Survey outfits keep asking us for a way to put a sonar or a water probe under their small uncrewed catamarans and get it back up without anyone aboard. I want a motorised bracket that bolts to the deck and does that. Figure on 60 a year. It should lower the sensor 406 mm (16 in) straight down, stop level at any depth, and stay put with the power off. The sensor weighs up to 25 kg and moves at 10 mm/s. At 6 knots it sees 175 N of drag. Assume the same from the side, and then it mustn't roll more than 2 degrees. Somebody will also lean on the far end of whatever carries it, so allow 250 N there.

The boats have two deck beams, open between, with three M8 bolts each at 39 mm pitch and 477 mm between the rows. Hulls differ, so the crew must be able to reset the height over 100 mm, in steps of 50 or less. Sensors bolt on with two M6, 45 mm apart. The boat gives 24 V DC, with 58 W for the drive, and the autopilot sends a 1,000 to 2,000 µs servo pulse. Stowed, it can be 670 mm high and 600 wide, and 15 kg without the sensor. It lives in salt water: IP67 for the electronics, and 6,000 wet hours between corrosion services. Crews swap sensor cables on the slipway with hand tools, so that job mustn't open anything sealed.

I'd like it to cost us under 2,500 euros to build. We're a small sheet-metal shop, there's no money for moulds or dies, and our welder comes in one day a week.

---

**What the water asks for**

The weight is the easy part: 25 kg is 245 N, and I expect about 5 kg of my own moving parts, another 50 N. Drag is worse, because the lowered sensor hangs on a long lever. If the guides sit about 100 mm above the stowed sensor plate, the lever at full depth is 406 + 101 = 507 mm, and 175 N makes 89 N m. A sensor bolted 132 mm ahead of the guides adds 245 × 0.132 = 32 N m. Call it 121 N m fore and aft.

A swinging arm is the cheapest way down, but it tilts the sensor at every depth except one. It has to be a straight slide.

Could the actuator be the slide? A 20 mm rod with a 16 mm bore has a section modulus of 464 mm³. At its nose it would see about 103 N m, or 220 MPa, which is past the yield of 316 stainless at about 205. So the actuator only pushes and pulls, and separate guides take the bending.

Stainless ball rails would run more freely, but they are a large bite out of 2,500 euros and dislike grit. I choose plain flat bar in acetal guides and pay in friction. With guides 125 mm long, the end forces add up to 2 × 121 / 0.125 = 1,940 N. At a friction coefficient of 0.25 that is 485 N. Raising then takes 245 + 50 + 485 = 780 N, and I carry 820 N.

**A mast around the actuator**

An actuator beside a single mast, 80 mm off centre, would rack the guides with another 820 × 0.08 = 66 N m. Instead, two folded channels stand back to back, 93 mm apart inside, and the actuator hangs between them from a milled top block. It pushes a milled foot block, with one slide bar bolted to each side. The bars run in guides on the outside of the webs, between the flanges. A front plate, a rear brace and the electronics carrier tie the flanges together.

The actuator is bought: 1,200 N, 10 mm/s, IP68, 406 mm stroke. Its motor lies beside the tube. In line, the 84 mm can would take the height from 603 to 687 mm, over the 670 limit. The drive works out as follows:
- The Tr12 × 3 screw at 35% efficiency needs 1,200 × 0.003 / (2π × 0.35) = 1.6 N m at 200 rpm.
- Three spur stages give 24:1, so the motor turns at 4,800 rpm and gives about 0.085 N m with gear losses.
- A double-row angular contact bearing, 3200, carries the thrust. For a plain 6200, a quarter of the static rating, the usual axial limit for so small a ball bearing, is about 590 N. Raising in still water takes some 420 N, but the 820 N at 6 knots goes past it. In the 3200, 1,200 N of thrust counts as 0.66 × 1,200 = 790 N against a static rating of about 4,000. It is 5 mm wider than the 6200, and the gear case has room for that. I order the actuator with it, which may raise the price, and its life is to be tested.

The frame is 5052-H32 sheet, 3.42 mm thick, with 4.76 mm for the front plate. The channels and wings hold about 820 cm³ of metal; in stainless they would add 4.3 kg to a bracket of 12 to 13 kg and break the 15 kg limit. Triangular windows take out more weight where the webs can spare it. With a welder one day a week I don't weld the frame: clinch nuts go into the anodised sheet and the frame bolts together from outside. Only the hood is welded, because a single blank that deep would strike the press brake's ram.

The clinch nuts also solve the height. They run up the webs at 40 mm pitch, and each wing takes six M5 screws. Clinched stops leave four positions. Any lower and the wing's shroud would meet the foot; any higher and the cable loop would come taut. Slots of 19 × 9 mm on the 477 mm rows take the deck bolts.

**Stiff sideways as well**

Fore and aft the bars stand on edge, 31.75 × 7.94 mm. At the guide's lower end the pair sees 175 × 0.444 + 32 = 110 N m over 2,670 mm³, or 41 MPa. Sideways they are thin. Two bars have 2,650 mm⁴ together, so 175 N abeam turns their ends by 175 × 444² / (2 × 193,000 × 2,650) = 0.034 rad, or 1.9 degrees. The mast webs add roughly another degree, and that breaks the 2 degree limit.

Bars 12.7 mm thick would cure it, at 1.4 kg more. I bolt a folded 316 rail outside each bar instead, through a milled clamp at both ends, so that bar and rail bend as one frame. The rails weigh half as much as the extra bar would, and the left one is also the cable tray. I estimate 1.3 degrees in all, to be tested.

The clamps do a second job as hard stops. They meet the guides 3.5 mm above and 7.5 mm below the stroke, before the actuator runs out of room.

The foot is a folded tray, 381 × 132 mm, on eight M4 screws, with 7 mm holes 45 mm apart for the sensor. A 250 N hand at its tip is 152 mm from the front screws, which makes 38 N m, and a 25 kg sensor on the front holes adds 245 × 0.038 = 9 N m. Lips notched to 11.5 mm there would leave about 250 mm³ and bring it to about 190 MPa against 193, too close to yield with someone leaning on it. So beside the front screws the right lip keeps its full 16 mm, and the left one dips to 12 mm only where the sleeve's tabs fold: 47 N m on about 330 mm³, or 142 MPa.

Stainless bars on an aluminium block in salt water are a battery. The bars are bedded in jointing compound on anodised seats, and a 48 g aluminium anode sits on the block's tail. At 2.5 Ah/g it holds 120 Ah; 13 mA for 8,000 hours takes 104.

**Cables and control**

The sensor cable must cross 406 mm of travel and be replaceable on a slipway, so it is one unbroken length that never enters the electronics box. It runs in a ribbed sleeve along the foot's lip, up the open left rail under six ties, over a grooved saddle, and in a free loop to clamps on the carrier. The loop is 346 mm long and needs 305 in the worst wing position. No bend is tighter than 18 mm, four cable diameters. It lies in open channels, under ties and clips. Two closed openings are on its way: the left wing's, 70 mm wide, and the gap beside the electronics box, 16 mm wide. The 15 mm plug at the foot end goes through both, so both plugs stay on. The sleeve slides over one wing's edge, which gets a rubber trim.

The box is printed PA12, painted, with a sheet lid on a sponge gasket. Printing needs no mould and lets me build in the port boss, board brackets and cable hooks. The driver board limits current by direction. Raising gets 2.2 A, as 3 A would draw 72 W in a stall. At 570 N for each ampere above the idle 0.3, that gives about 1,080 N. Lowering a sensor that has no weight in water takes some 360 N against guide friction at 6 knots, so it gets 1.2 A, about 510 N. The firmware must stop the drive if the pulse is lost. Boat power and sensor use differently coded M12 plugs, so they can't be crossed.

At 60 a year nothing is tooled. Sheet is lasered, folded and drilled; blocks, clamps and guides are milled; bars are sawn from drawn flat; covers and cable parts are printed.

**Putting it together**

Actuator, top block and foot block are pinned first. Then come the channels, front plate, brace, and the carrier with its box, which is wired and closed on the bench. Liners, bars, guides, clamps and rails follow from the sides, then the foot, the sensor cable, the wings and the hood. The hood comes off with six screws: up 26 mm, then back. To release the lower actuator pin, the foot, the right rail and its clamp come off first.

**Against the brief**

- Travel 406 mm, straight: met. Stopping at any depth depends on the firmware, to be tested. Level in still water: met, as guide play allows 0.3 / 125, or 0.14 degrees, and a 25 kg sensor bends the bars by another 0.1.
- Holding without power: the lead screw should lock itself, as its 35% efficiency is under the 50% it needs to run back. To be tested under vibration; if it creeps, the motor needs a brake.
- 25 kg at 10 mm/s: met, 820 N of the 1,080 that the current limit allows. The thrust bearing carries 1,200 N; its life is to be tested.
- 58 W: met, even in a stall: 24 × 2.2 = 53 W, which leaves room for the board's own half watt and the limit's spread.
- 175 N drag: met with the drag at the sensor plate, 41 MPa in the bars against a yield of 205. Every 100 mm that it acts lower adds 7 MPa and 70 N of friction, so a long sonar may have to go down at less than 6 knots. The lowering limit has 150 N to spare, enough for some 210 mm. The buyer must tell me how low the drag acts: if it is below the plate, the roll must be worked out again, and beyond those 210 mm the limit must rise too.
- Roll under 2 degrees: 1.3 estimated, to be tested.
- 250 N at the tip: met with a 25 kg sensor on the front holes, 142 MPa of 193.
- Deck bolts and M6 sensor holes: met, with three 9 mm slots at 39 mm pitch on rows 477 mm apart, and 7 mm holes 45 mm apart.
- Height range: met, 120 mm in 40 mm steps.
- Stowed size: met, 603 high of 670 and 534 wide of 600.
- Mass: 12 to 13 kg, met by estimate.
- IP67: the bought connectors have it; the printed box is to be tested.
- 6,000 wet hours: the anode's sum gives 8,000 for the submerged parts; the splashed frame is to be tested.
- Servo pulse: the input is there; firmware and response are to be tested.
- Cable swap: met, with the hood off; the sealed box stays shut.
- 2,500 euros: not costed, so not shown. The actuator, the other bought parts and the shop's hours must be priced for 60 a year before release. Plain bars in acetal, the bought actuator and the untooled parts serve it.
- No tooling, little welding: met, with only the hood welded.

Some weak spots stay open. Driven onto the ground by its tip, the foot sees more than 500 N and its lips take a small set. The current limit stops the drive from folding it, but nothing breaks away if the boat itself runs aground. If the buyer wants groundings survived, the foot needs deeper lips and a breakaway link. Lowered with a full load, the assembly sways at about 3.5 Hz by estimate, and 175 N abeam moves the foot some 13 mm. A survey that needs better than that must correct for it, or have stiffer bars and webs; I have yet to ask which.

design.py (build123d, millimetres) builds the pieces and their assembly, and ends with product, the parts list, where each made piece names the folder of its shop programs. Its other words: bodies: what moves as one, the first standing still; joins: how the copies of a body hold; joints: a tree, each at 0 in the pose drawn; holds_by: the pair that keeps a setting, or hand, or load; flexible: thin and springy; couples: gears, screws, belts and cables; followers: pushed along until they touch; cables: drawn only; order: each copy with the way it comes from, and how far; show: about six seconds of the product at work; stands: false if it is held, hung or bolted down; mounted: what a wall, door or bench holds; carries: the load of its use; yearly: how many are made in a year; spec: the ratings, loads, sizes and flows of such a product; drives: what moves each axis; tools: tool points with their payload; unit: two parts of one bought reducer or screw. Part 1 of 3:

FILE: design.py
"""Sensor deployment bracket: a sealed linear actuator lowers a sonar foot 406 mm under a survey boat.

x runs along the wings, -y toward the foot's tip, z up from the underside of the raised foot.
Sided pieces are built for the left (-x) and turned half round for the right.
"""

import math
from functools import cache

from build123d import *


STROKE = 406

# Sheet thicknesses and inside bend radii; the radii are what the metals bear
SHEET, SHEET_R = 3.42, 4.3
PLATE, PLATE_R = 4.76, 6
HOOD_T, HOOD_R = 1.9, 2
RAIL_T, RAIL_R = 2.28, 2.3
FOLD = SHEET + SHEET_R
CLEAR = {3: 3.4, 4: 4.5, 5: 5.5, 6: 6.6}  # ISO 273 medium
PITCH = {3: 0.5, 4: 0.7, 5: 0.8, 6: 1, 12: 1.5}
WASHER_T = {4: 0.8, 5: 1}  # ISO 7089
SUNK_HEAD = 2.24  # ISO 10642, times the thread
NUT_HOLE, STANDOFF_D = 6.4, 7.1  # self-clinching M5 nuts; M4 and M5 standoffs

# Mast channels
WEB_X, FLANGE_X, FLANGE_Y = 50, 69, 65
MAST_X = WEB_X - SHEET
MAST_LOW, MAST_TOP = 37, 597
NUT_Y, NUT_FIRST, NUT_PITCH, NUT_ROWS = 43, 49, 40, 12
NUT_SPOTS = [(s * NUT_Y, NUT_FIRST + k * NUT_PITCH) for k in range(NUT_ROWS) for s in (-1, 1)]
TIE_X, TIE_ZS, HOOD_SCREW_Z = 60, (214, 268, 298, 378, 540), 582.5  # clinch nuts in the flanges; every plate is screwed on from outside
FLANGE_ZS, BRACE_ZS, CARRIER_ZS = (*TIE_ZS, HOOD_SCREW_Z), TIE_ZS[:2], (TIE_ZS[3], HOOD_SCREW_Z)
WINDOW_Y, TRUSS_TOPS, TRUSS_LEG, TRUSS_HIGH = 35, (504, 323), 88, 131  # the windows leave the clinch nuts their edge distance
HEAD_WINDOW_Z, HEAD_WINDOW_H = 554, 24
SILL_Z, LOW_WINDOW_TOP = 235, 228
CABLE_WAY_Y, CABLE_WAY_Z, CABLE_WAY_W = 42, 582, 12

# Wings and shrouds
WING_TIP, WING_Y, WING_Z, WING_TOP = 267, 55, 193, 323
WING_LIP, WING_SLOPE_X, WING_NECK_X, WING_NECK_Z = 216, 212, 68, 294
WING_TAB_Y, WING_TAB_LOW, WING_ROWS = 35.5, 202, (4, 5, 6)
WING_FLOOR_X = 69  # the fold ends before the neck, which would strike the punch
# The wings may go one row down and two up. Lower, the foot would meet the shrouds; higher, the cable loop would come taut. There a clinched stop lies under a tab
WING_SHIFTS, WING_STOP_Y, WING_STOP_L = (-1, 2), -45, 6
WING_STOPS = [(WING_STOP_Y, NUT_FIRST + k * NUT_PITCH) for k in (WING_ROWS[0] + WING_SHIFTS[0] - 0.5, WING_ROWS[-1] + WING_SHIFTS[1] + 1.5)]
WING_SCREWS = [(s * NUT_Y, NUT_FIRST + k * NUT_PITCH) for k in WING_ROWS for s in (-1, 1)]
CHEEK_HOLE, CHEEK_HOLE_X, CHEEK_HOLE_Z = 48, 101.5, 230.5
DECK_SLOT_X, DECK_SLOT_PITCH, DECK_SLOT_L, DECK_SLOT_W = 238.5, 39, 19, 9  # for M8 deck bolts
DECK_SLOTS = [(-DECK_SLOT_X, k * DECK_SLOT_PITCH) for k in (-1, 0, 1)]
WELL_X, WELL_Y = 107, 35  # the opening that the bar and the cable rail pass
CHEEK_SLOPE = math.degrees(math.atan2(WING_NECK_Z - WING_LIP, WING_SLOPE_X - WING_NECK_X))
TRIM_START, TRIM_L, TRIM_WALL, TRIM_DEPTH = 8, 90, 1.2, 6  # edge trim where the sleeve slides over the left rear cheek
SHROUD_X, SHROUD_ROOT, SHROUD_Y, SHROUD_LOW, SHROUD_WALL = 120, 54, 50, 83, 3
SHROUD_SCREWS = [(x, s * y) for x, y in ((-76, 41), (-101, 41), (-113, 17)) for s in (-1, 1)]

# Front plate, rear brace and carrier
PLATE_X, PLATE_LOW, PLATE_TOP, PLATE_LIP = 68.5, 199, 550, 19.5
EAR_X, EAR_LOW, EAR_TOP, EAR_HOLE_X, EAR_CLAMP_ZS = 89, 368, 528, 80, (403, 509)
PANE_X, UPPER_PANE, LOWER_PANE, BROW_Z = 48, (397, 510), (231, 345), 332
BRACE_LOW, BRACE_TOP, BRACE_LIP, BRACE_WINDOW = 201, 289, 16, (48, 221, 271)
CARRIER_X, CARRIER_NOTCH_Y, CARRIER_NOTCH = 89.5, 88, (421, 470)
CARRIER_TAB_X, CARRIER_CLAMP_Y, CARRIER_CLAMP_ZS = 65, 98, (406, 488)
CARRIER_EAR_X, CARRIER_TOP = 48, 592
CARRIER_LUG_X, CARRIER_LUG_TOP = 81, 440  # lugs for the hood's lower screws
# The boat's leads screw on from behind, outside the hood; their codings differ, so they can't be crossed
DRIVE_PORT, SENSOR_PORT, PORT_HOLE, PORT_SEAT = (0, 445), (50, 400), 16.2, 28
PORT_TAIL, PORT_CUP, PORT_NUT, PORT_BOOT, NUT_T = 15, 4, 19, 27, 3

# Hood
HOOD_X, HOOD_BACK, HOOD_TOP, HOOD_LIP, HOOD_LOW = 110, 162, 603, 594, 296
HOOD_FRONT = -FLANGE_Y - HOOD_T
HOOD_SEAM = 574  # a dressed butt weld: one blank this deep would strike the ram
HOOD_TAB_X, HOOD_TAB_SLOPE_X = 49, 71
SKIRT_Y, SKIRT_CORNER, SKIRT_LOW_CORNER, SKIRT_RETURN_Y = 81, 18, 40, 118
SKIRT_NOTCH_Y, SKIRT_NOTCH_ZS = 134, (431, 450, 476, 494)
HOOD_REAR_SCREWS = [(s * 73.5, z) for z in (431, 500) for s in (-1, 1)]
HOOD_LIFT, HOOD_SLOT_W = 26, 26  # the hood rises this far to come off, past the ports in its slots
BUFFER_T, BUFFER_X, BUFFER_LOW, BUFFER_TOP, BUFFER_W = 3, 92, 366, 550, 5
HOOD_STANDOFF_L = 6  # the hood seats on the standoffs, with the buffer squeezed 14%
CARRIER_BACK = HOOD_BACK - HOOD_T - HOOD_STANDOFF_L + SHEET

# Slide bars, guides and cable rails; the hard stops lie 4 and 8 past the actuator's end switches, whose places vary by 3
BAR_W, BAR_T, BAR_LOW, BAR_TOP = 31.75, 7.938, 5, 597  # cold-drawn flat, h11
LINER_T, FACE_PLAY, EDGE_PLAY = 3, 0.15, 0.15  # play at each face and edge of a bar; its top sways 1.2 and stays 2 off the web
BAR_IN = WEB_X + LINER_T + FACE_PLAY
BAR_OUT = BAR_IN + BAR_T
BAR_CLAMP_ZS = (25, 587)
BAR_SCREWS = [(s * 8, 13) for s in (-1, 1)]  # M6, into the foot block
GUIDE_Z, GUIDE_L, GUIDE_W, GUIDE_H, GUIDE_BODY_W, GUIDE_FLANGE, GUIDE_R = 101, 125, 64, 12.2, 40, 7.6, 1.5
# The standoffs pass through liner and guide, and the screws (2.5 N m) tighten the washers on their steel; the flange is milled to the lot's sheets, flush to 0.1 proud.
# The four corner ones share the bar's moment, in slots that point at the guide's middle so that the acetal can grow
GUIDE_STANDOFF_L, GUIDE_HOLE, GUIDE_DOWEL, GUIDE_DOWEL_SLOT = 14, 7.6, 7.15, 7.9
GUIDE_SCREWS = [(s * 25.5, k * 53) for k in (-1, 0, 1) for s in (-1, 1)]
GUIDE_DOWELS = [Pos(x, y) * Rot(0, 0, math.degrees(math.atan2(y, x))) for x, y in GUIDE_SCREWS if y]
GUIDE_CELL, GUIDE_WINDOW_Y, GUIDE_WINDOW_H, GUIDE_WINDOW_R = 38, 12.5, 27, 2.2
GUIDE_SLOT_W, GUIDE_SLOT_H = BAR_W + 2 * EDGE_PLAY, BAR_T + 2 * FACE_PLAY
BAR_CLAMP_W, BAR_CLAMP_H, BAR_CLAMP_BACK, BAR_CLAMP_GRIP, BAR_CLAMP_R, BAR_CLAMP_EAR = 58, 20, 5, 3.5, 6, 23
BAR_SEAT_W = BAR_W + 0.15
RAIL_ROOT, RAIL_X, RAIL_Y, RAIL_SCREW_PITCH = 73.5, 92, 10, 10
RAIL_MID, RAIL_FACE = sum(BAR_CLAMP_ZS) / 2, RAIL_ROOT + RAIL_T
BAR_BOSS_W, BAR_BOSS_H, BAR_BOSS_R, BAR_EAR_HOLE = 16, RAIL_ROOT - BAR_OUT, 0.762, 4  # the boss's root has the cutter's radius
RAIL_SCREW_ZS = [z + s * RAIL_SCREW_PITCH / 2 for z in BAR_CLAMP_ZS for s in (-1, 1)]
RAIL_TAB_X, RAIL_TAB_L, RAIL_TAB_PITCH, RAIL_TABS = 83, 26, 90, 6
RAIL_TAB_ZS = [RAIL_MID + RAIL_TAB_PITCH * (k - (RAIL_TABS - 1) / 2) for k in range(RAIL_TABS)]
STRAP_W, STRAP_T, STRAP_HEAD, STRAP_HOLE, STRAP_HOLE_Y = 2.5, 1, (3.6, 5, 4.7), 3.4, 3  # a cable tie at each tab
STRAP_HOLES = [(s * STRAP_HOLE_Y, z) for z in RAIL_TAB_ZS for s in (-1, 1)]
SADDLE_Y, SADDLE_Z, SADDLE_LUG_W = 15, 563, 16
CABLE_BEND = 18  # the sensor cable's least bend radius
SADDLE_R, SADDLE_RIM, SADDLE_W, SADDLE_GROOVE = CABLE_BEND, 18.5, 12, 9.6

# Foot and foot block
FOOT_X, FOOT_TIP, FOOT_HEEL, FOOT_LIP, FOOT_LOW_LIP = 66, -246, 135, 16, 9
FOOT_SLOPE_Y, FOOT_TIP_NOTCH, FOOT_BAR_NOTCH = -224, (-208, -186), (-30, 30)
FOOT_SCOOP = 16
FOOT_CLIPS, FOOT_CLIP_TOP, FOOT_CLIP_REACH = ((-53, -30), (-112, -98)), 22, 13
SENSOR_SQUARE, SENSOR_SQUARE_AT = (14, 11), (31, -198)
SENSOR_HOLE, SENSOR_HOLE_X, SENSOR_HOLE_YS = 7, 22.5, (-132, 110)
FOOT_SCREWS = [(s * x, y) for x, y in ((35, -94), (35, -42), (26, 15), (35, 68)) for s in (-1, 1)]
BLOCK_X, BLOCK_FRONT, BLOCK_BACK, BLOCK_TOP = 41, -100, 24, 30
TAIL_BACK, TAIL_TOP = 76, 19  # the tail carries the foot's heel past the notches in its lips
RECESS_R, RECESS_KEEL, RECESS_FRONT, RECESS_FLOOR = 22, 16.5, -28.5, 24  # the actuator's nose has 7 of room, so the guides stop the foot first
NOSE_RECESS = [(RECESS_KEEL, RECESS_FRONT, 5), (RECESS_R, -3, 20), (RECESS_R, RECESS_R, RECESS_R - 0.5)]
# The bars are bedded in jointing compound on anodised seats. The anode guards the bare threads against 0.17 m2 of wet stainless: 13 mA for 8,000 hours
ANODE_Y, ANODE_D, ANODE_H, ANODE_SEAT = 50, 50, 10, 3
LUG_ROOT, LUG_Y, LUG_TOP, LUG_KEY = 31, 19, 33, 3  # the lugs are slotted for the bars
BLOCK_TOP_HOLES = [(s * 19, -68.5) for s in (-1, 1)]  # M5, for the front sensor carrier
BLOCK_FRONT_HOLES = [(s * 17, 17) for s in (-1, 1)]
BLOCK_SIDE_HOLES = [(y, 15.5) for y in (-84.5, -52.5)]
TAP_DEPTH = {4: 10, 5: 10, 6: 14}
MILL_R, LEAD_IN = 6, 0.5

# Actuator pins: shoulder screws ISO 7379 8 x 40, M6. The lower one comes out to the right once the foot, that rail and its clamp are off; top block and actuator then lift out together.
ROD_Y, LOW_PIN_Z, TOP_PIN_Z = -26, 16, 582
PIN_D, PIN_L, PIN_HEAD, PIN_HEAD_H, PIN_THREAD_L, PIN_NECK, PIN_NECK_L = 8, 40, 13, 5.5, 11, 4.6, 2.6
PIN_BORE, PIN_HEAD_BORE, PIN_END_PLAY, ROD_BORE = 8.1, 13.5, 0.5, 21
PIN_END_X = PIN_L / 2  # the shoulder seats here, and the head stays clear
PIN_SEAT_X, PIN_THREAD_X = PIN_END_PLAY - PIN_END_X, PIN_END_X + PIN_THREAD_L + 1

# Top block and cable mouth
HEAD_Y, HEAD_LOW, HEAD_TOP, HEAD_STEP_Y, HEAD_STEP_Z = 54, 563, 593, -8, 576
HEAD_SCREW_Y, HEAD_SCREW_Z = 41, 569.5
HEAD_POCKET, HEAD_WINDOW, HEAD_WINDOW_Y = (25, 30), (52, 40), 19
MOUTH_W, MOUTH_FLOOR, MOUTH_H, MOUTH_WALL, MOUTH_TIP = 46, 582, 6, 2.5, -74
MOUTH_LEDGE_W, MOUTH_LEDGE_T, MOUTH_BACK_W, MOUTH_BACK_T = 80, 5, 86, 3
MOUTH_SCREWS, MOUTH_HOLES = [(s * 34, 587.5) for s in (-1, 1)], [(s * 33.5, -67) for s in (-1, 1)]
MOUTH_RECESS_Y = -45

# Cable clamps and sleeve
CLAMP_W, CLAMP_H, CLAMP_R, CAP_T, CAP_SLOT_W, CAP_GRIP = 37, 26, 2.5, 11, 15, 0.8
CLAMP_PITCH, CAP_SCREW_X, CAP_SEAT = 13.5, 12, 6
SLEEVE_D, SLEEVE_ROOT, SLEEVE_BORE, SLEEVE_PITCH = 9, 8.2, 6, 3.6  # caps and ties squeeze it by CAP_GRIP
SLEEVE_X, SLEEVE_LIP_X, SLEEVE_TIP_Y = RAIL_FACE + (SLEEVE_D + SLEEVE_ROOT) / 4, 56.5, -226
# P-clips on the foot (bore, band's width and thickness, hole, its distance, legs' length): one on the sleeve under the front tab, one on the plug
SLEEVE_CLIP, SLEEVE_CLIP_Y = (8, 10, 1.2, 4.4, 12, 17), -107
PLUG_CLIP, PLUG_CLIP_Y = (13, 12, 1.4, 5.3, 14.5, 20.5), -238
CLIPS = [(SLEEVE_CLIP, -SLEEVE_LIP_X, SLEEVE_CLIP_Y), (PLUG_CLIP, 0, PLUG_CLIP_Y)]
CLIP_SCREWS = [(x + clip[4], y) for clip, x, y in CLIPS]
SLEEVE_Z, PLUG_Z = (SHEET + clip[2] + clip[0] / 2 for clip, x, y in CLIPS)
SLEEVE_CLAMP_X = CARRIER_X + PLATE + (SLEEVE_D - CAP_GRIP) / 2

# Electronics box and driver board
BOX_X, BOX_FRONT, BOX_BACK, BOX_LOW, BOX_TOP, BOX_WALL = 66, 76, 148, 414, 528, 2.5
BOX_RIM, BOX_RIM_T, BOX_POST, BOX_LIP, BOX_LIP_H = 4, 5, 13, 1.5, 1.6  # the gasket lies 6.5 wide on rim and wall, round a lip
BOX_SEAT = FLANGE_Y + SHEET  # pads hold the box off the carrier, so that spray runs down between them
BOX_SCREWS = [(s * 32, z) for z in (432, 500) for s in (-1, 1)]
LID_SCREWS = [(s * (BOX_X - BOX_RIM), y) for s in (-1, 1) for y in (BOX_FRONT + BOX_RIM, BOX_BACK - BOX_RIM)]
GASKET_T, GASKET_GAP, COLLAR_D, BOSS_D = 3, 2, 9, 10  # closed-cell silicone sponge, squeezed by a third
LID_Z = BOX_TOP + GASKET_GAP
SENSOR_CABLE, MOTOR_CABLE, HOOK_X, HOOK_Y, HOOK_ZS = 4.5, 6, 72.7, 105, (440, 500)
MOTOR_SOCKET, SOCKET_FACE, PLUG_REACH, PLUG_BEND, PLUG_ARM = (14, 124), 4, 8.5, 26, 29
TOGGLE_Y, TOGGLE_Z, VENT_Y, VENT_Z, WALL_HOLE = 121, 455, 135, 427, 12.2
TOGGLE_CASE, TOGGLE_BUSH, TOGGLE_PIVOT, TOGGLE_TILT, TOGGLE_TAGS, TOGGLE_TAG_L = (29, 17.5, 20), 12, 7.8, 13, (-9.5, 0), 8
BOARD_W, BOARD_D, BOARD_R, BOARD_T, BOARD_Y, BOARD_Z = 86, 56, 3, 1.6, 112, 486  # high up, so that plugs and fuse lie just under the lid
BOARD_HOLES = [(s * 38, t * 23) for s in (-1, 1) for t in (-1, 1)]
BRACKET_D, BRACKET_H = 8, 8
# No two sockets take each other's plugs. Supply XT30, autopilot JST XH, motor JST VH, Hall sensors JST XH: place, pins, pitch, drill, top of the plug
SOCKETS = {"J1": ((-30, 9), 2, 5, 1.8, 19), "J2": ((-22, -19), 3, 2.5, 0.95, 10), "J3": ((30, 9), 2, 3.96, 1.7, 16.5), "J4": ((22, -19), 4, 2.5, 0.95, 10)}
XT_SIZE, VH_SIZE, XH_SIZE = (10.2, 5.2, 10.7), (7.9, 8.5, 3.2), (4.9, 5.8, 7)  # an XH header is that much wider than its row of pins

# Actuator, about its own rod
NOSE_LOW, TUBE_LOW, TUBE_TOP, CASE_LOW, CASE_SEAM, CASE_TOP = 31, 40, 499, 518, 531, 562
TUBE_R, KEEL_W, KEEL_Y, KEEL_WALL = 19.5, 28, -26, 2.5
CASE_W, CASE_FRONT, CASE_BACK, CASE_R, CASE_WALL, CASE_GASKET = 62, -28.5, 69, 8, 2.5, 0.6
EYE_W, EYE_HOLE, ROD_D, ROD_IN, ROD_FLOOR, ROD_TOP, DRIVE_NUT_H = 24, 8.2, 20, 16, 25, 473, 18  # the nut has 8 of room above and 13 below
SEAL_Z, SEAL_CORD, SEAL_DEPTH, SEAL_WIDTH = 37, 2, 1.65, 2.7  # O-ring 20 x 2
SCREW_D, SCREW_LEAD, SCREW_LOW, JOURNAL_D = 12, 3, 34, 10
BEARING_D, BEARING_W, BEARING_Z = 30, 14, 505  # 3200, double-row angular contact
BEARING_ROWS = [(0, 0, BEARING_Z + BEARING_W / 2 + s * 3.4) for s in (-1, 1)]
MOTOR_Y, MOTOR_D, MOTOR_LOW, ROTOR_D, ROTOR_L, SHAFT_D, GEAR_PIN = 44, 42, 434, 27, 42, 4, 4
STAGES = ((0.7, 10, 30, 523, 6), (0.8, 11, 31, 530, 8), (1, 12, 34, 540, 12))  # module, pinion, wheel, z, width
GEAR_SHIFT, BACKLASH, SECOND_GEAR_ANGLE = 0.35, 0.08, 60
NUT_FLAT, RAMP_L, RAMP_H, STRIP_W, SWITCH_SIZE = -11.5, 3, 1.2, 12, (6.4, 10.2, 19.8)
PLUNGER_D, PLUNGER_L, PLUNGER_OFFSET, PLUNGER_TRAVEL = 2, 5, 4, 0.8  # a switch opens after 0.5 of its travel
PLUNGER_ZS = (ROD_TOP + RAMP_L - STROKE, ROD_TOP + DRIVE_NUT_H - RAMP_L)
ACTUATOR_GLAND, HALL_Z, MOTOR_LEAD_Y, SWITCH_LEAD_Y = (14, 38), 535, 58, -21

UP, DOWN = (Align.CENTER, Align.CENTER, Align.MIN), (Align.CENTER, Align.CENTER, Align.MAX)
LEFT, RIGHT, FRONT, REAR, ABOVE, BELOW = (-1, 0, 0), (1, 0, 0), (0, -1, 0), (0, 1, 0), (0, 0, 1), (0, 0, -1)
FAR = 300


def outline(corners, plane=Plane.XY):
    """A polygon on a plane; a third number rounds its corner."""
    with BuildSketch(plane) as shape:
        Polygon(*[c[:2] for c in corners], align=None)
        for c in corners:
            if len(c) > 2:
                fillet(shape.vertices().sort_by_distance((c[0], c[1], 0))[0], c[2])
    return shape.sketch


def mirrored(half):
    """The corners of one half, then those of the other."""
    return [*half, *[(-c[0], *c[1:]) for c in reversed(half)]]


def panel(u0, u1, v0, v1, plane=Plane.XY, r=None):
    return outline([(u, v, r) if r else (u, v) for u, v in ((u0, v0), (u1, v0), (u1, v1), (u0, v1))], plane)


def folded(face, t, r, plane=Plane.XY):
    """The section of a sheet with square folds; the metal lies to the left of the points."""
    points = [Vector(*p) for p in face]
    lefts = [Vector(0, 0, 1).cross(b - a).normalized() for a, b in zip(points, points[1:])]
    near, far = [face[0]], [tuple(points[0] + lefts[0] * t)[:2]]
    for p, a, b in zip(points[1:], lefts, lefts[1:]):
        outside, q = a.cross(b).Z > 0, p + (a + b) * t
        near.append((p.X, p.Y, r + t if outside else r))
        far.append((q.X, q.Y, r if outside else r + t))
    return outline([*near, face[-1], tuple(points[-1] + lefts[-1] * t)[:2], *reversed(far)], plane)


def on(point, way):
    """The place whose z points that way."""
    return Plane(point, z_dir=way).location


def tapped(d, depth):
    """A blind thread over its longer core hole, from z = 0 downward."""
    core = (d - PITCH[d]) / 2
    with BuildPart() as hole:
        end = depth + 3 * PITCH[d]
        revolve(outline([(0, 0), (d / 2, 0), (d / 2, -depth), (core, -depth), (core, -end), (0, -end - core * math.tan(math.radians(31)))], Plane.XZ), Axis.Z)
    return hole.part


# Mast

def make_channel():
    with BuildPart() as channel:
        extrude(folded([(-FLANGE_X, -FLANGE_Y), (-MAST_X, -FLANGE_Y), (-MAST_X, FLANGE_Y), (-FLANGE_X, FLANGE_Y)], SHEET, SHEET_R, Plane.XY.offset(MAST_LOW)), MAST_TOP - MAST_LOW)
        tips = channel.edges().filter_by(Axis.Y).group_by(Axis.X)[0]
        fillet(tips, 7)
        w, leg = WINDOW_Y, TRUSS_LEG
        windows = [[(-w, HEAD_WINDOW_Z + s * HEAD_WINDOW_H / 2, 4) for s in (-1, 1)] + [(w, HEAD_WINDOW_Z + s * HEAD_WINDOW_H / 2, 4) for s in (1, -1)]]
        windows += [[(-w, top, 5), (-w, top - leg, 5), (w, top, 4)] for top in TRUSS_TOPS]
        upper, lower = (top - TRUSS_HIGH for top in TRUSS_TOPS)
        run = 2 * w / leg
        windows += [[(-w, upper, 3), (w, upper, 5), (w, upper + leg, 4)],
                    [(-w + (SILL_Z - lower) * run, SILL_Z, 3), (w, SILL_Z, 3), (w, lower + leg, 3)],
                    [(-w, lower, 3), (w / 3, lower, 3), (w / 3, LOW_WINDOW_TOP, 3), (-w + (LOW_WINDOW_TOP - lower) * run, LOW_WINDOW_TOP, 3)]]
        for window in windows:
            extrude(outline(window, Plane.YZ), -FAR, mode=Mode.SUBTRACT)
        with BuildSketch(Plane.YZ):
            with Locations(*NUT_SPOTS):
                Circle(NUT_HOLE / 2)
            with Locations(*[(y, GUIDE_Z + z) for y, z in GUIDE_SCREWS], *WING_STOPS):
                Circle(STANDOFF_D / 2)
            with Locations(*[(s * HEAD_SCREW_Y, HEAD_SCREW_Z) for s in (-1, 1)]):
                Circle(CLEAR[6] / 2)
            with Locations((CABLE_WAY_Y, MAST_TOP)):
                SlotCenterToCenter(2 * (MAST_TOP - CABLE_WAY_Z), CABLE_WAY_W, rotation=90)
        extrude(amount=-FAR, mode=Mode.SUBTRACT)
        with BuildSketch(Plane.XZ):
            with Locations(*[(-TIE_X, z) for z in FLANGE_ZS]):
                Circle(NUT_HOLE / 2)
        extrude(amount=FAR, both=True, mode=Mode.SUBTRACT)
    return channel.part


def make_front_plate():
    back, tip, brow_x = -FLANGE_Y, -FLANGE_Y - PLATE_LIP, PANE_X - PLATE
    with BuildPart() as plate:
        extrude(folded([(tip, PLATE_LOW), (back, PLATE_LOW), (back, PLATE_TOP)], PLATE, PLATE_R, Plane.YZ), EAR_X, both=True)
        half = [(PLATE_X, PLATE_LOW), (PLATE_X, EAR_LOW, 6), (EAR_X, EAR_LOW, 7), (EAR_X, EAR_TOP, 7), (PLATE_X, EAR_TOP, 4), (PLATE_X, PLATE_TOP, 8)]
        extrude(outline(mirrored(half), Plane.XZ), FAR, mode=Mode.INTERSECT)
        extrude(panel(-PANE_X, PANE_X, *UPPER_PANE, Plane.XZ, 2.5), FAR, mode=Mode.SUBTRACT)
        root = BROW_Z + PLATE + PLATE_R
        half = [(PANE_X, LOWER_PANE[0], 2.5), (PANE_X, LOWER_PANE[1] + 1, 2), (brow_x, LOWER_PANE[1] + 1, 2), (brow_x, root)]
        extrude(outline(mirrored(half), Plane.XZ), FAR, mode=Mode.SUBTRACT)
        extrude(folded([(tip, BROW_Z), (back, BROW_Z), (back, root + 1)], PLATE, PLATE_R, Plane.YZ), brow_x, both=True)  # the lip folded out of the lower window
        fillet(plate.edges().filter_by(Axis.Z).group_by(Axis.Y)[0], 2)
        with Locations(*[on((s * TIE_X, back - PLATE, z), FRONT) for z in TIE_ZS for s in (-1, 1)]):
            CounterSinkHole(CLEAR[5] / 2, SUNK_HEAD * 5 / 2, PLATE, 90)
        with BuildSketch(Plane.XZ):
            with Locations(*[(s * EAR_HOLE_X, z) for z in EAR_CLAMP_ZS for s in (-1, 1)]):
                with GridLocations(0, CLAMP_PITCH, 1, 2):
                    Circle(CLEAR[5] / 2)
        extrude(amount=FAR, mode=Mode.SUBTRACT)
    return plate.part


def make_brace():
    tip, (w, low, top) = FLANGE_Y + BRACE_LIP, BRACE_WINDOW
    with BuildPart() as brace:
        extrude(folded([(tip, BRACE_TOP), (FLANGE_Y, BRACE_TOP), (FLANGE_Y, BRACE_LOW), (tip, BRACE_LOW)], SHEET, SHEET_R, Plane.YZ), PLATE_X, both=True)
        fillet(brace.edges().filter_by(Axis.Z).group_by(Axis.Y)[-1], 2)
        for window in ([(-w, low + 5, 3), (w - 9, top, 3), (-w, top, 3)], [(w, top - 5, 3), (9 - w, low, 3), (w, low, 3)]):
            extrude(outline(window, Plane.XZ), -FAR, mode=Mode.SUBTRACT)
        with BuildSketch(Plane.XZ):
            with Locations(*[(s * TIE_X, z) for z in BRACE_ZS for s in (-1, 1)]):
                Circle(CLEAR[5] / 2)
        extrude(amount=-FAR, mode=Mode.SUBTRACT)
    return brace.part


def make_carrier():
    with BuildPart() as carrier:
        face = mirrored([(CARRIER_X, FLANGE_Y), (CARRIER_X, CARRIER_BACK), (CARRIER_TAB_X, CARRIER_BACK)])
        extrude(folded(face[3:] + face[:3], SHEET, SHEET_R, Plane.XY.offset(EAR_LOW)), EAR_TOP - EAR_LOW)
        ear = [(PLATE_X, EAR_TOP), (PLATE_X, CARRIER_TOP, 7), (CARRIER_EAR_X, CARRIER_TOP, 7), (CARRIER_EAR_X, PLATE_TOP, 7)]
        extrude(outline(mirrored(ear), Plane.XZ.offset(-FLANGE_Y)), -SHEET)  # both cables pass between the ears
        low, top = CARRIER_NOTCH
        extrude(outline([(CARRIER_NOTCH_Y, low, 4), (FAR, low), (FAR, top), (CARRIER_NOTCH_Y, top, 4)], Plane.YZ), FAR, both=True, mode=Mode.SUBTRACT)  # the way to the switch
        back, (x, z), half = Plane.XZ.offset(-CARRIER_BACK), SENSOR_PORT, PORT_SEAT / 2
        for s in (-1, 1):
            lug = [(CARRIER_TAB_X, low), (CARRIER_LUG_X, low), (CARRIER_LUG_X, CARRIER_LUG_TOP, 6), (CARRIER_TAB_X, CARRIER_LUG_TOP, 6)]
            extrude(outline([(s * u, *rest) for u, *rest in lug][::s], back), SHEET)
        extrude(outline([(CARRIER_TAB_X, z - half), (CARRIER_TAB_X, z + half), (x - half, z + half, 10), (x - half, z - half, 10)], back), SHEET)  # for the sensor cable's port
        with BuildSketch(Plane.XZ.offset(-FLANGE_Y)):
            with Locations(*[(s * TIE_X, z) for z in CARRIER_ZS for s in (-1, 1)]):
                Circle(CLEAR[5] / 2)
            with Locations(*BOX_SCREWS):
                Circle(CLEAR[4] / 2)
        extrude(amount=-SHEET, mode=Mode.SUBTRACT)
        with BuildSketch(back):
            with Locations(*HOOD_REAR_SCREWS):
                Circle(STANDOFF_D / 2)
            with Locations(SENSOR_PORT):
                Circle(PORT_HOLE / 2)
        extrude(amount=SHEET, mode=Mode.SUBTRACT)
        with BuildSketch(Plane.YZ):
            with Locations(*[(CARRIER_CLAMP_Y, z) for z in CARRIER_CLAMP_ZS]):
                with GridLocations(0, CLAMP_PITCH, 1, 2):
                    Circle(CLEAR[4] / 2)
        extrude(amount=FAR, both=True, mode=Mode.SUBTRACT)
    return carrier.part


def pin_seat(half_width, z):
    """Room for a shoulder screw along x: its head at -x, its thread at +x."""
    steps = [(-half_width, PIN_HEAD_BORE / 2), (PIN_SEAT_X, PIN_HEAD_BORE / 2), (PIN_SEAT_X, PIN_BORE / 2), (PIN_END_X, PIN_BORE / 2),
             (PIN_END_X, 6 / 2), (PIN_THREAD_X, 6 / 2), (PIN_THREAD_X, PIN_HEAD_BORE / 2), (half_width, PIN_HEAD_BORE / 2)]
    with BuildPart() as seat:
        revolve(outline([(-half_width, 0), *steps, (half_width, 0)], Plane((0, ROD_Y, z))), Axis((0, ROD_Y, z), (1, 0, 0)))
    return seat.part


def make_top_block():
    with BuildPart() as block:
        side = [(-HEAD_Y, HEAD_LOW), (HEAD_Y, HEAD_LOW), (HEAD_Y, HEAD_STEP_Z), (HEAD_STEP_Y, HEAD_STEP_Z), (HEAD_STEP_Y, HEAD_TOP), (-HEAD_Y, HEAD_TOP)]
        extrude(outline(side, Plane.YZ), MAST_X, both=True)  # both cables cross the low rear half
        with BuildSketch(Plane.XY.offset(HEAD_LOW)):
            with Locations((0, ROD_Y)):
                RectangleRounded(*HEAD_POCKET, MILL_R)
            with Locations((0, HEAD_WINDOW_Y)):
                RectangleRounded(*HEAD_WINDOW, MILL_R)
        extrude(amount=FAR, mode=Mode.SUBTRACT)
        chamfer([e for wire in block.faces().sort_by(Axis.Z)[0].inner_wires() for e in wire.edges()], LEAD_IN)
        extrude(panel(-MOUTH_W / 2, MOUTH_W / 2, -FAR, MOUTH_RECESS_Y, Plane.XY.offset(MOUTH_FLOOR), MILL_R), FAR, mode=Mode.SUBTRACT)
        add(pin_seat(MAST_X, TOP_PIN_Z), mode=Mode.SUBTRACT)
        with Locations(*[on((s * MAST_X, t * HEAD_SCREW_Y, HEAD_SCREW_Z), (s, 0, 0)) for s in (-1, 1) for t in (-1, 1)]):
            add(tapped(6, TAP_DEPTH[6]), mode=Mode.SUBTRACT)
        with Locations(*[on((x, -HEAD_Y, z), (0, -1, 0)) for x, z in MOUTH_SCREWS]):
            add(tapped(4, TAP_DEPTH[4]), mode=Mode.SUBTRACT)
    return block.part


def make_cable_mouth():
    """Leads the cable of a front sensor in under the hood."""
    back, low = Plane.XZ.offset(HEAD_Y), MOUTH_FLOOR - MOUTH_LEDGE_T
    with BuildPart() as mouth:
        extrude(panel(-MOUTH_BACK_W / 2, MOUTH_BACK_W / 2, low, HEAD_TOP, back, 1.5), MOUTH_BACK_T)
        extrude(outline(mirrored([(MOUTH_LEDGE_W / 2, MOUTH_TIP, 5), (MOUTH_LEDGE_W / 2, -HEAD_Y)]), Plane.XY.offset(low)), MOUTH_LEDGE_T)
        extrude(panel(-MOUTH_W / 2 - MOUTH_WALL, MOUTH_W / 2 + MOUTH_WALL, MOUTH_FLOOR, MOUTH_FLOOR + MOUTH_H + MOUTH_WALL, back), -MOUTH_TIP - HEAD_Y)
        extrude(panel(-MOUTH_W / 2, MOUTH_W / 2, MOUTH_FLOOR, MOUTH_FLOOR + MOUTH_H, back), FAR, mode=Mode.SUBTRACT)
        with BuildSketch(back):
            with Locations(*MOUTH_SCREWS):
                Circle(CLEAR[4] / 2)
        extrude(amount=MOUTH_BACK_T, mode=Mode.SUBTRACT)
        with Locations(*[(x, y, MOUTH_FLOOR) for x, y in MOUTH_HOLES]):
            Hole(CLEAR[3] / 2, MOUTH_LEDGE_T)
    return mouth.part


def make_wing():
    root = -WEB_X - FOLD
    with BuildPart() as wing:
        extrude(folded([(-WING_Y, WING_TOP), (-WING_Y, WING_Z), (WING_Y, WING_Z), (WING_Y, WING_TOP)], SHEET, SHEET_R, Plane.YZ.offset(-WING_TIP)), WING_TIP + root)
        cheek = [(-WING_TIP, WING_Z), (-WING_FLOOR_X, WING_Z), (-WING_FLOOR_X, WING_TAB_LOW, 2), (root, WING_TAB_LOW), (root, WING_TOP), (-WING_NECK_X, WING_TOP, 6), (-WING_NECK_X, WING_NECK_Z, 10), (-WING_SLOPE_X, WING_LIP, 20), (-WING_TIP, WING_LIP, 6)]
        extrude(outline(cheek, Plane.XZ), FAR, both=True, mode=Mode.INTERSECT)
        for face in ([(root - 1, -WING_Y), (-WEB_X, -WING_Y), (-WEB_X, -WING_TAB_Y)], [(-WEB_X, WING_TAB_Y), (-WEB_X, WING_Y), (root - 1, WING_Y)]):
            extrude(folded(face, SHEET, SHEET_R, Plane.XY.offset(WING_TAB_LOW)), WING_TOP - WING_TAB_LOW)  # the tabs that lie on the web
        with BuildSketch(Plane.XZ):
            with Locations((-CHEEK_HOLE_X, CHEEK_HOLE_Z)):
                Circle(CHEEK_HOLE / 2)
        extrude(amount=FAR, both=True, mode=Mode.SUBTRACT)
        with BuildSketch(Plane.XY.offset(WING_Z)):
            RectangleRounded(2 * WELL_X, 2 * WELL_Y, 4)
            with Locations(*DECK_SLOTS):
                SlotOverall(DECK_SLOT_L, DECK_SLOT_W)
            with Locations(*SHROUD_SCREWS):
                Circle(CLEAR[4] / 2)
        extrude(amount=SHEET, mode=Mode.SUBTRACT)
        with BuildSketch(Plane.YZ.offset(-WEB_X)):
            with Locations(*WING_SCREWS):
                Circle(CLEAR[5] / 2)
        extrude(amount=-SHEET, mode=Mode.SUBTRACT)
    return wing.part


def make_edge_trim():
    """It runs along -x, on an edge at z = 0."""
    y = SHEET / 2 + TRIM_WALL
    with BuildPart() as trim:
        extrude(outline(mirrored([(y, -TRIM_DEPTH, 0.5), (y, TRIM_WALL, 2)]), Plane.YZ), -TRIM_L)
        extrude(panel(-SHEET / 2, SHEET / 2, -TRIM_DEPTH, 0, Plane.YZ), -TRIM_L, mode=Mode.SUBTRACT)
    return trim.part


def make_shroud():
    inner = SHROUD_Y - SHROUD_WALL
    with BuildPart() as shroud:
        extrude(outline([(-SHROUD_ROOT, -SHROUD_Y), (-SHROUD_ROOT, SHROUD_Y), (-SHROUD_X, SHROUD_Y, 1.5), (-SHROUD_X, -SHROUD_Y, 1.5)], Plane.XY.offset(SHROUD_LOW)), WING_Z - SHROUD_LOW)
        extrude(panel(SHROUD_WALL - SHROUD_X, 0, -inner, inner, Plane.XY.offset(SHROUD_LOW), 2), WING_Z - SHROUD_LOW - SHROUD_WALL, mode=Mode.SUBTRACT)
        with Locations(*[(x, y, WING_Z) for x, y in SHROUD_SCREWS]):
            Cylinder(BOSS_D / 2 + 0.5, 10, align=DOWN)
            Cylinder(5 / 2, 8, align=DOWN, mode=Mode.SUBTRACT)
        extrude(panel(-WELL_X, 0, -WELL_Y, WELL_Y, Plane.XY.offset(WING_Z), 4), -SHROUD_WALL, mode=Mode.SUBTRACT)
    return shroud.part


# Hood

def make_hood_top():
    fold, gap = HOOD_T + HOOD_R, 0.3
    x, front, back, z = HOOD_X - fold, HOOD_FRONT + fold, HOOD_BACK - fold, HOOD_TOP - fold
    reach = HOOD_R - gap  # the flanges close the corners to a narrow seam
    with BuildPart() as hood:
        extrude(folded([(HOOD_X, z - 1), (HOOD_X, HOOD_TOP), (-HOOD_X, HOOD_TOP), (-HOOD_X, z - 1)], HOOD_T, HOOD_R, Plane.XZ.offset(-back)), back - front)
        extrude(folded([(HOOD_BACK, z - 1), (HOOD_BACK, HOOD_TOP), (HOOD_FRONT, HOOD_TOP), (HOOD_FRONT, z - 1)], HOOD_T, HOOD_R, Plane.YZ), x, both=True)
        side = [(front - reach, z - 1), (front - reach, HOOD_LIP), (SKIRT_Y, HOOD_LIP, SKIRT_CORNER), (SKIRT_Y, HOOD_SEAM), (back + reach, HOOD_SEAM), (back + reach, z - 1)]
        for place in (-HOOD_X, HOOD_X - HOOD_T):
            extrude(outline(side, Plane.YZ.offset(place)), HOOD_T)
        half = [(x + reach, z - 1), (x + reach, HOOD_LIP - 1), (HOOD_TAB_SLOPE_X, HOOD_SEAM, 12), (HOOD_TAB_X, HOOD_SEAM, 7), (HOOD_TAB_X, HOOD_LIP, 6)]
        extrude(outline(mirrored(half), Plane.XZ.offset(FLANGE_Y)), HOOD_T)
        extrude(panel(-x - reach, x + reach, HOOD_SEAM, z - 1, Plane.XZ.offset(-HOOD_BACK)), HOOD_T)
        with BuildSketch(Plane.XZ):
            with Locations(*[(s * TIE_X, HOOD_SCREW_Z) for s in (-1, 1)]):
                Circle(CLEAR[5] / 2)
        extrude(amount=FAR, mode=Mode.SUBTRACT)
    return hood.part


def make_hood_skirt():
    fold, (z0, z1, z2, z3) = HOOD_T + HOOD_R, SKIRT_NOTCH_ZS
    x = HOOD_X - fold - HOOD_T
    with BuildPart() as skirt:
        extrude(folded([(HOOD_X, SKIRT_Y), (HOOD_X, HOOD_BACK), (-HOOD_X, HOOD_BACK), (-HOOD_X, SKIRT_Y)], HOOD_T, HOOD_R, Plane.XY.offset(HOOD_LOW)), HOOD_SEAM - HOOD_LOW)
        side = [(HOOD_BACK, HOOD_LOW), (HOOD_BACK, HOOD_SEAM), (SKIRT_Y, HOOD_SEAM), (SKIRT_Y, z3, 4), (SKIRT_NOTCH_Y, z2, 2), (SKIRT_NOTCH_Y, z1, 4), (SKIRT_Y, z0, 10), (SKIRT_Y, HOOD_LOW, SKIRT_LOW_CORNER)]
        extrude(outline(side, Plane.YZ), FAR, both=True, mode=Mode.INTERSECT)
        relief = HOOD_LOW + fold + HOOD_T
        half = [(x, HOOD_LOW - 1), (x, relief, 0.8), (x - HOOD_T, relief, 0.8), (x - HOOD_T, HOOD_LOW + fold)]
        extrude(outline(mirrored(half), Plane.XZ), -FAR, mode=Mode.SUBTRACT)
        extrude(folded([(SKIRT_RETURN_Y, HOOD_LOW), (HOOD_BACK, HOOD_LOW), (HOOD_BACK, relief)], HOOD_T, HOOD_R, Plane.YZ), x - HOOD_T, both=True)  # the splash lip
        with BuildSketch(Plane.XZ):
            with Locations(*HOOD_REAR_SCREWS):
                Circle(CLEAR[5] / 2)
            with Locations(*[(x, z - HOOD_LIFT / 2) for x, z in (DRIVE_PORT, SENSOR_PORT)]):
                SlotCenterToCenter(HOOD_LIFT, HOOD_SLOT_W, rotation=90)
        extrude(amount=-FAR, mode=Mode.SUBTRACT)
    return skirt.part


def make_hood_buffer():
    """Hangs on the standoffs, and keeps the hood's back from drumming on the carrier."""
    x, pad, lug, (low, top) = BUFFER_X - BUFFER_W, CARRIER_TAB_X, (CARRIER_LUG_X, CARRIER_LUG_TOP - 2), CARRIER_NOTCH
    with BuildPart() as buffer:
        extrude(panel(-BUFFER_X, BUFFER_X, BUFFER_LOW, BUFFER_TOP, Plane.XZ, 4), -BUFFER_T)
        half = [(pad, BUFFER_LOW), (pad, lug[1], 6), (*lug, 6), (lug[0], low, 2), (x, low, 2), (x, top + 10, 3), (pad, top + 10, 3), (pad, BUFFER_TOP - BUFFER_W, 3)]
        extrude(outline(mirrored(half), Plane.XZ), -BUFFER_T, mode=Mode.SUBTRACT)
        with BuildSketch(Plane.XZ):
            with Locations(*HOOD_REAR_SCREWS):
                Circle(STANDOFF_D / 2)
        extrude(amount=-BUFFER_T, mode=Mode.SUBTRACT)
    return buffer.part


# Slide

def make_liner():
    with BuildPart() as liner:
        with BuildSketch():
            RectangleRounded(GUIDE_W, GUIDE_L, 1)
            with Locations(*GUIDE_SCREWS):
                Circle(GUIDE_HOLE / 2, mode=Mode.SUBTRACT)
        extrude(amount=LINER_T)
    return liner.part


def guide_windows():
    """Pairs of triangles that let grit wash out of the guide."""
    w, h, r = GUIDE_WINDOW_Y, GUIDE_WINDOW_H, GUIDE_WINDOW_R
    top = (GUIDE_CELL - 4) / 2
    return [[(s * x, k * GUIDE_CELL + s * y, r) for x, y in ((w, top), (-w, top), (w, top - h))] for k in (-1, 0, 1) for s in (-1, 1)]


def make_guide():
    with BuildPart() as guide:
        Box(GUIDE_W, GUIDE_L, GUIDE_FLANGE, align=UP)
        Box(GUIDE_BODY_W, GUIDE_L, GUIDE_H, align=UP)
        fillet(guide.edges().filter_by(Axis.Y).group_by(Axis.Z)[-1], GUIDE_R)
        Box(GUIDE_SLOT_W, GUIDE_L, GUIDE_SLOT_H, align=UP, mode=Mode.SUBTRACT)
        for window in guide_windows():
            extrude(outline(window), GUIDE_H, mode=Mode.SUBTRACT)
        with BuildSketch():
            with Locations(*[(x, y) for x, y in GUIDE_SCREWS if not y]):
                Circle(GUIDE_HOLE / 2)
            with Locations(*GUIDE_DOWELS):
                SlotOverall(GUIDE_DOWEL_SLOT, GUIDE_DOWEL)
        extrude(amount=GUIDE_FLANGE, mode=Mode.SUBTRACT)
    return guide.part


def make_slide_bar():
    with BuildPart() as bar:
        extrude(panel(-BAR_W / 2, BAR_W / 2, BAR_LOW, BAR_TOP), BAR_T)
        with Locations(*[(y, z, BAR_T) for y, z in BAR_SCREWS]):
            CounterSinkHole(CLEAR[6] / 2, SUNK_HEAD * 6 / 2, counter_sink_angle=90)
        with Locations(*[(0, z) for z in RAIL_SCREW_ZS]):
            Hole(5 / 2)
    return bar.part


def make_bar_clamp():
    """Its boss stands the cable rail off the bar, and its ears are the bar's hard stop at the guide."""
    with BuildPart() as clamp:
        with BuildSketch(Plane.XY.offset(-BAR_CLAMP_GRIP)):
            RectangleRounded(BAR_CLAMP_W, BAR_CLAMP_H, BAR_CLAMP_R)
        extrude(amount=BAR_CLAMP_GRIP + BAR_CLAMP_BACK)
        Box(BAR_BOSS_W, BAR_CLAMP_H, BAR_BOSS_H, align=UP)
        roots, tops = clamp.edges().filter_by(Axis.Y).filter_by_position(Axis.X, -BAR_BOSS_W, BAR_BOSS_W).group_by(Axis.Z)
        fillet(roots, BAR_BOSS_R)
        chamfer(tops, LEAD_IN)
        seat = BAR_SEAT_W / 2
        extrude(outline(mirrored([(seat, 0), (seat, LEAD_IN - BAR_CLAMP_GRIP), (seat + LEAD_IN, -BAR_CLAMP_GRIP)]), Plane.XZ), BAR_CLAMP_H, both=True, mode=Mode.SUBTRACT)
        with GridLocations(0, RAIL_SCREW_PITCH, 1, 2):
            Hole(CLEAR[5] / 2)
        with GridLocations(2 * BAR_CLAMP_EAR, 0, 2, 1):
            Hole(BAR_EAR_HOLE / 2)
    return clamp.part


def make_cable_rail():
    """An angle, open outward, with tabs at the rear. Both ends are alike, so the right rail is the left one upside down."""
    low, top = BAR_CLAMP_ZS[0] - BAR_CLAMP_H / 2, BAR_CLAMP_ZS[1] + BAR_CLAMP_H / 2
    edge, web, lugs = RAIL_Y - RAIL_T - RAIL_R, Plane.YZ.offset(-RAIL_FACE), (2 * RAIL_MID - SADDLE_Z, SADDLE_Z)
    with BuildPart() as rail:
        extrude(folded([(-RAIL_X, -RAIL_Y), (-RAIL_ROOT, -RAIL_Y), (-RAIL_ROOT, edge)], RAIL_T, RAIL_R, Plane.XY.offset(low)), top - low)
        fillet(rail.edges().filter_by(Axis.Y).group_by(Axis.X)[0], 6)
        fillet(rail.edges().filter_by(Axis.X).group_by(Axis.Y)[-1], 2)
        for z in RAIL_TAB_ZS:
            extrude(folded([(-RAIL_ROOT, 0), (-RAIL_ROOT, RAIL_Y), (-RAIL_TAB_X, RAIL_Y)], RAIL_T, RAIL_R, Plane.XY.offset(z - RAIL_TAB_L / 2)), RAIL_TAB_L)
        fillet(rail.edges().filter_by(Axis.Y).filter_by_position(Axis.X, -RAIL_TAB_X - 0.1, -RAIL_TAB_X + 0.1), 2)
        r = SADDLE_LUG_W / 2
        for z in lugs:  # for the saddle
            half = [(r + 3, 0), (r + 3, edge), (r, edge, 2), (r, SADDLE_Y + r, r - 1)]
            extrude(outline([(y, z + up, *corner) for up, y, *corner in mirrored(half)][::-1], web), RAIL_T)
        with BuildSketch(web):
            with Locations(*[(0, z) for z in RAIL_SCREW_ZS]):
                Circle(CLEAR[5] / 2)
            with Locations(*STRAP_HOLES):
                Circle(STRAP_HOLE / 2)
            with Locations(*[(SADDLE_Y, z) for z in lugs]):
                Circle(CLEAR[4] / 2)
        extrude(amount=RAIL_T, mode=Mode.SUBTRACT)
    return rail.part


def make_saddle():
    """A fixed sheave. The sleeve lies over it while the foot is up, and rises straight from the top tie when it is down."""
    with BuildPart() as saddle:
        Cylinder(SADDLE_RIM, SADDLE_W, align=UP)
        with Locations((0, 0, SADDLE_W / 2)):
            Torus(SADDLE_R + (SADDLE_GROOVE - SLEEVE_D) / 2, SADDLE_GROOVE / 2, mode=Mode.SUBTRACT)
        Cylinder(5 / 2, 8, align=UP, mode=Mode.SUBTRACT)
        Hole(CLEAR[3] / 2)
    return saddle.part

def make_foot_block():
    with BuildPart() as block:
        extrude(panel(-BLOCK_X, BLOCK_X, BLOCK_FRONT, BLOCK_BACK, Plane.XY.offset(SHEET)), BLOCK_TOP - SHEET)
        extrude(panel(-BLOCK_X, BLOCK_X, BLOCK_BACK, TAIL_BACK, Plane.XY.offset(SHEET)), TAIL_TOP - SHEET)
        for s in (-1, 1):
            extrude(panel(*sorted((s * LUG_ROOT, s * (BAR_IN + LUG_KEY))), -LUG_Y, LUG_Y, Plane.XY.offset(SHEET)), LUG_TOP - SHEET)
            seat, face = BAR_SEAT_W / 2, BAR_IN + LUG_KEY
            key = [(BAR_IN, seat), (face - LEAD_IN, seat), (face, seat + LEAD_IN)]
            extrude(outline([(s * x, y) for x, y in key] + [(s * x, -y) for x, y in reversed(key)]), FAR, mode=Mode.SUBTRACT)
        extrude(outline(mirrored(NOSE_RECESS), Plane((0, ROD_Y, RECESS_FLOOR))), FAR, mode=Mode.SUBTRACT)
        with Locations((0, ROD_Y, RECESS_FLOOR)):
            CounterSinkHole(ROD_BORE / 2, ROD_BORE / 2 + LEAD_IN, RECESS_FLOOR, 90)
        with Locations((0, ANODE_Y)):
            Hole(5 / 2)
        add(mirror(pin_seat(BLOCK_X, LOW_PIN_Z), Plane.YZ, mode=Mode.PRIVATE), mode=Mode.SUBTRACT)
        with Locations(*[on((s * BAR_IN, y, z), (s, 0, 0)) for s in (-1, 1) for y, z in BAR_SCREWS]):
            add(tapped(6, TAP_DEPTH[6]), mode=Mode.SUBTRACT)
        with Locations(*[(x, y, BLOCK_TOP) for x, y in BLOCK_TOP_HOLES], *[on((x, BLOCK_FRONT, z), (0, -1, 0)) for x, z in BLOCK_FRONT_HOLES],
                       *[on((s * BLOCK_X, y, z), (s, 0, 0)) for y, z in BLOCK_SIDE_HOLES for s in (-1, 1)]):
            add(tapped(5, TAP_DEPTH[5]), mode=Mode.SUBTRACT)
        with Locations(*[on((x, y, SHEET), (0, 0, -1)) for x, y in FOOT_SCREWS]):
            add(tapped(4, TAP_DEPTH[4]), mode=Mode.SUBTRACT)
    return block.part


def make_anode():
    with BuildPart() as anode:
        revolve(outline([(CLEAR[5] / 2, 0), (ANODE_D / 2, 0), (ANODE_D / 2 - 2, ANODE_H, 3), (6, ANODE_H), (6, ANODE_SEAT), (CLEAR[5] / 2, ANODE_SEAT)], Plane.XZ), Axis.Z)
    return anode.part


def make_foot():
    """The exchangeable sensor plate."""
    with BuildPart() as foot:
        extrude(folded([(-FOOT_X, FOOT_LIP), (-FOOT_X, 0), (FOOT_X, 0), (FOOT_X, FOOT_LIP)], SHEET, SHEET_R, Plane.XZ.offset(-FOOT_HEEL)), FOOT_HEEL - FOOT_TIP)
        over = 2 * FOOT_LIP
        notches = [[(FOOT_TIP, FOOT_LOW_LIP), (FOOT_SLOPE_Y, FOOT_LIP), (FOOT_TIP, over)]]
        a, b = FOOT_TIP_NOTCH
        notches += [[(a, over), (a, FOOT_LOW_LIP, 5), (b, FOOT_LOW_LIP, 5), (b, over)]]
        for notch in notches:
            extrude(outline(notch, Plane.YZ), FAR, both=True, mode=Mode.SUBTRACT)
        for s in (-1, 1):  # the bars and the sleeve pass here
            extrude(panel(*sorted((s * (FOOT_X - FOLD - 2), s * FAR)), *FOOT_BAR_NOTCH, r=1.5), over, mode=Mode.SUBTRACT)
        fillet(foot.edges().filter_by(Axis.X).filter_by_position(Axis.Z, FOOT_LIP - 0.1, FOOT_LIP + 0.1), 1.5)
        z = FOOT_CLIP_TOP - FOLD - 2
        for y, way in ((FOOT_CLIPS[1][0], -1), (FOOT_CLIPS[1][1], 1), (FOOT_CLIPS[0][0], -1)):  # dips relieve the tabs' bends; elsewhere the lip stays full beside the front screws
            scoop = [(y, over), (y, z, 1.8), (y + way * FOOT_SCOOP / 4, z, 10), (y + way * FOOT_SCOOP, FOOT_LIP), (y + way * FOOT_SCOOP, over)]
            extrude(outline(scoop[::way], Plane.YZ), -FAR, mode=Mode.SUBTRACT)
        for y0, y1 in FOOT_CLIPS:  # tabs folded over the sleeve
            extrude(panel(y0, y1, FOOT_CLIP_TOP - FOLD, over, Plane.YZ), -FAR, mode=Mode.SUBTRACT)
            extrude(folded([(FOOT_CLIP_REACH - FOOT_X, FOOT_CLIP_TOP), (-FOOT_X, FOOT_CLIP_TOP), (-FOOT_X, FOLD)], SHEET, SHEET_R, Plane.XZ.offset(-y1)), y1 - y0)
        with BuildSketch():
            with Locations(*[(s * SENSOR_SQUARE_AT[0], SENSOR_SQUARE_AT[1]) for s in (-1, 1)]):
                RectangleRounded(*SENSOR_SQUARE, 1.8)
            with Locations(*[(s * SENSOR_HOLE_X, y) for y in SENSOR_HOLE_YS for s in (-1, 1)]):
                Circle(SENSOR_HOLE / 2)
            with Locations((0, ROD_Y)):
                Circle(ROD_BORE / 4)  # drain
        extrude(amount=SHEET, mode=Mode.SUBTRACT)
        with Locations(*[on((x, y, 0), (0, 0, -1)) for x, y in FOOT_SCREWS + CLIP_SCREWS]):
            CounterSinkHole(CLEAR[4] / 2, SUNK_HEAD * 4 / 2, SHEET, 90)
    return foot.part


# Cable clamps and sleeves

def make_clamp_base():
    with BuildPart() as base:
        with BuildSketch():
            RectangleRounded(CLAMP_W, CLAMP_H, CLAMP_R)
            with GridLocations(0, CLAMP_PITCH, 1, 2):
                Circle(4 / 2, mode=Mode.SUBTRACT)
            with GridLocations(2 * CAP_SCREW_X, 0, 2, 1):
                Circle(3 / 2, mode=Mode.SUBTRACT)
        extrude(amount=PLATE)
    return base.part


def make_clamp_cap():
    with BuildPart() as cap:
        with BuildSketch():
            RectangleRounded(CLAMP_W, CLAMP_H, CLAMP_R)
        extrude(amount=CAP_T)
        fillet(cap.faces().sort_by(Axis.Z)[-1].edges(), 1)
        extrude(outline(mirrored([(CAP_SLOT_W / 2, 0), (CAP_SLOT_W / 2, SLEEVE_D - CAP_GRIP, 2)]), Plane.XZ), CLAMP_H, both=True, mode=Mode.SUBTRACT)
        with Locations(*[(s * CAP_SCREW_X, 0, CAP_T) for s in (-1, 1)]):
            CounterBoreHole(CLEAR[3] / 2, 3, CAP_T - CAP_SEAT)
    return cap.part


def make_p_clip(d, width, t, hole, hole_x, end):
    """Drawn closed, round a cable that runs along y."""
    r, bend, upper = (d + t) / 2, 1 + t / 2, 1.5 * t + 0.2
    fall = math.degrees(math.asin((r + t / 2 - upper - bend) / (r + bend)))
    x = (r + bend) * math.cos(math.radians(fall))
    with BuildPart() as clip:
        with BuildLine(Plane.XZ) as path:
            Line((end, t / 2), (0, t / 2))
            CenterArc((0, r + t / 2), r, -90, -270 - fall)
            CenterArc((x, upper + bend), bend, 180 - fall, 90 + fall)
            Line((x, upper), (end, upper))
        with BuildSketch(Plane((end, 0, t / 2), REAR, LEFT)):
            Rectangle(width, t)
        sweep(path=path.line)
        with Locations((hole_x, 0)):
            Cylinder(hole / 2, 10, mode=Mode.SUBTRACT)
        fillet(clip.edges().filter_by(Axis.Z).group_by(Axis.X)[-1], 0.4 * width)
    return clip.part


def make_sleeve_tie():
    """Drawn closed round the sleeve and the rail's web, which lies toward +x; the head is behind the web."""
    r, back, bridge = (SLEEVE_D - CAP_GRIP) / 2, SLEEVE_X - RAIL_ROOT, STRAP_HOLE_Y - 1.1
    turn = math.atan2(bridge, back) + math.acos(r / math.hypot(bridge, back))
    x, y = r * math.cos(turn), r * math.sin(turn)
    with BuildSketch() as bundle:
        Circle(r)
        Polygon((x, -y), (back, -bridge), (back, bridge), (x, y), align=None)
    with BuildPart() as tie:
        with BuildSketch():
            add(bundle.sketch)
            offset(amount=STRAP_T)
            add(bundle.sketch, mode=Mode.SUBTRACT)
        extrude(amount=STRAP_W / 2, both=True)
        with Locations((back, 0, 0)):
            Box(*STRAP_HEAD, align=(Align.MIN, Align.CENTER, Align.CENTER))
        fillet(tie.faces().sort_by(Axis.X)[-1].edges(), 0.5)
    return tie.part


def course(corners):
    """Straights and arcs through corners (x, y, z, bend radius)."""
    points, edges = [Vector(*c[:3]) for c in corners], []
    start = points[0]
    for before, p, after, corner in zip(points, points[1:], points[2:], corners[1:]):
        u, v, r = (before - p).normalized(), (after - p).normalized(), corner[3]
        half = math.radians(u.get_angle(v)) / 2
        a, b = p + u * (r / math.tan(half)), p + v * (r / math.tan(half))
        if (a - start).length > 0.01:
            edges.append(Edge.make_line(start, a))
        edges.append(Edge.make_three_point_arc(a, p + (u + v).normalized() * (r / math.sin(half) - r), b))
        start = b
    return edges + [Edge.make_line(start, points[-1])]


def stations(corners, step):
    """Points and directions at even steps along a course."""
    edges = course(corners)
    total = sum(e.length for e in edges)
    count, found, k, passed = round(total / step), [], 0, 0
    for i in range(count + 1):
        while k < len(edges) - 1 and i * total / count > passed + edges[k].length:
            k, passed = k + 1, passed + edges[k].length
        u = min((i * total / count - passed) / edges[k].length, 1)
        found.append((edges[k].position_at(u), edges[k].tangent_at(u)))
    return found


def rings(places, diameters):
    side, circles = Vector(1, 0.3, 0.2), []
    for (point, way), d in zip(places, diameters):
        side = (side - way * side.dot(way)).normalized()
        circles.append(Face(Wire.make_circle(d / 2, Plane(point, side, way))))
    return circles


def sleeve(corners):
    """Ribbed cable sleeve."""
    places = stations(corners, SLEEVE_PITCH / 2)
    bore = [(places[0][0] - places[0][1], places[0][1]), *places[2:-2:2], (places[-1][0] + places[-1][1], places[-1][1])]
    with BuildPart() as conduit:
        loft(rings(places, [(SLEEVE_D, SLEEVE_ROOT)[k % 2] for k in range(len(places))]), ruled=True, clean=False)
        loft(rings(bore, [SLEEVE_BORE] * len(bore)), ruled=True, clean=False, mode=Mode.SUBTRACT)
    return conduit.part


# The loop is free from the top tie to the lower clamp, and 346 long. With the foot down it needs 292 to reach over the wing's cheek, and 305 with the wings at their upper stop.
RISE_Y, LOOP_Y, LOOP_RUN, SADDLE_X = SADDLE_Y - SADDLE_R, SADDLE_Y + SADDLE_R, 35, RAIL_FACE + SADDLE_W / 2
LOOP_LOW = 360
RAIL_ENTRY = (-RAIL_FACE - 8.5, -0.5)  # the sleeve dips under the rail's end, and rises over the heads of its screws
FOOT_COURSE = [(0, SLEEVE_TIP_Y, PLUG_Z), (0, -192, PLUG_Z, 70), (-SLEEVE_LIP_X, -142, SLEEVE_Z, 45), (-SLEEVE_LIP_X, -28, SLEEVE_Z, CABLE_BEND), (*RAIL_ENTRY, 4.6, CABLE_BEND), (*RAIL_ENTRY, 38, 100),
               (-SLEEVE_X, 0, RAIL_TAB_ZS[0] - 12, 100), (-SLEEVE_X, 0, RAIL_TAB_ZS[-1] + 4)]
MAST_COURSE = [(-SLEEVE_CLAMP_X, CARRIER_CLAMP_Y, CARRIER_CLAMP_ZS[0] - CLAMP_H / 2), (-SLEEVE_CLAMP_X, CARRIER_CLAMP_Y, 507, CABLE_BEND), (-96, 68, 526, 60), (-74, 39, CABLE_WAY_Z, CABLE_BEND),
               (-56, CABLE_WAY_Y, CABLE_WAY_Z, 20), (-42, CABLE_WAY_Y, CABLE_WAY_Z)]
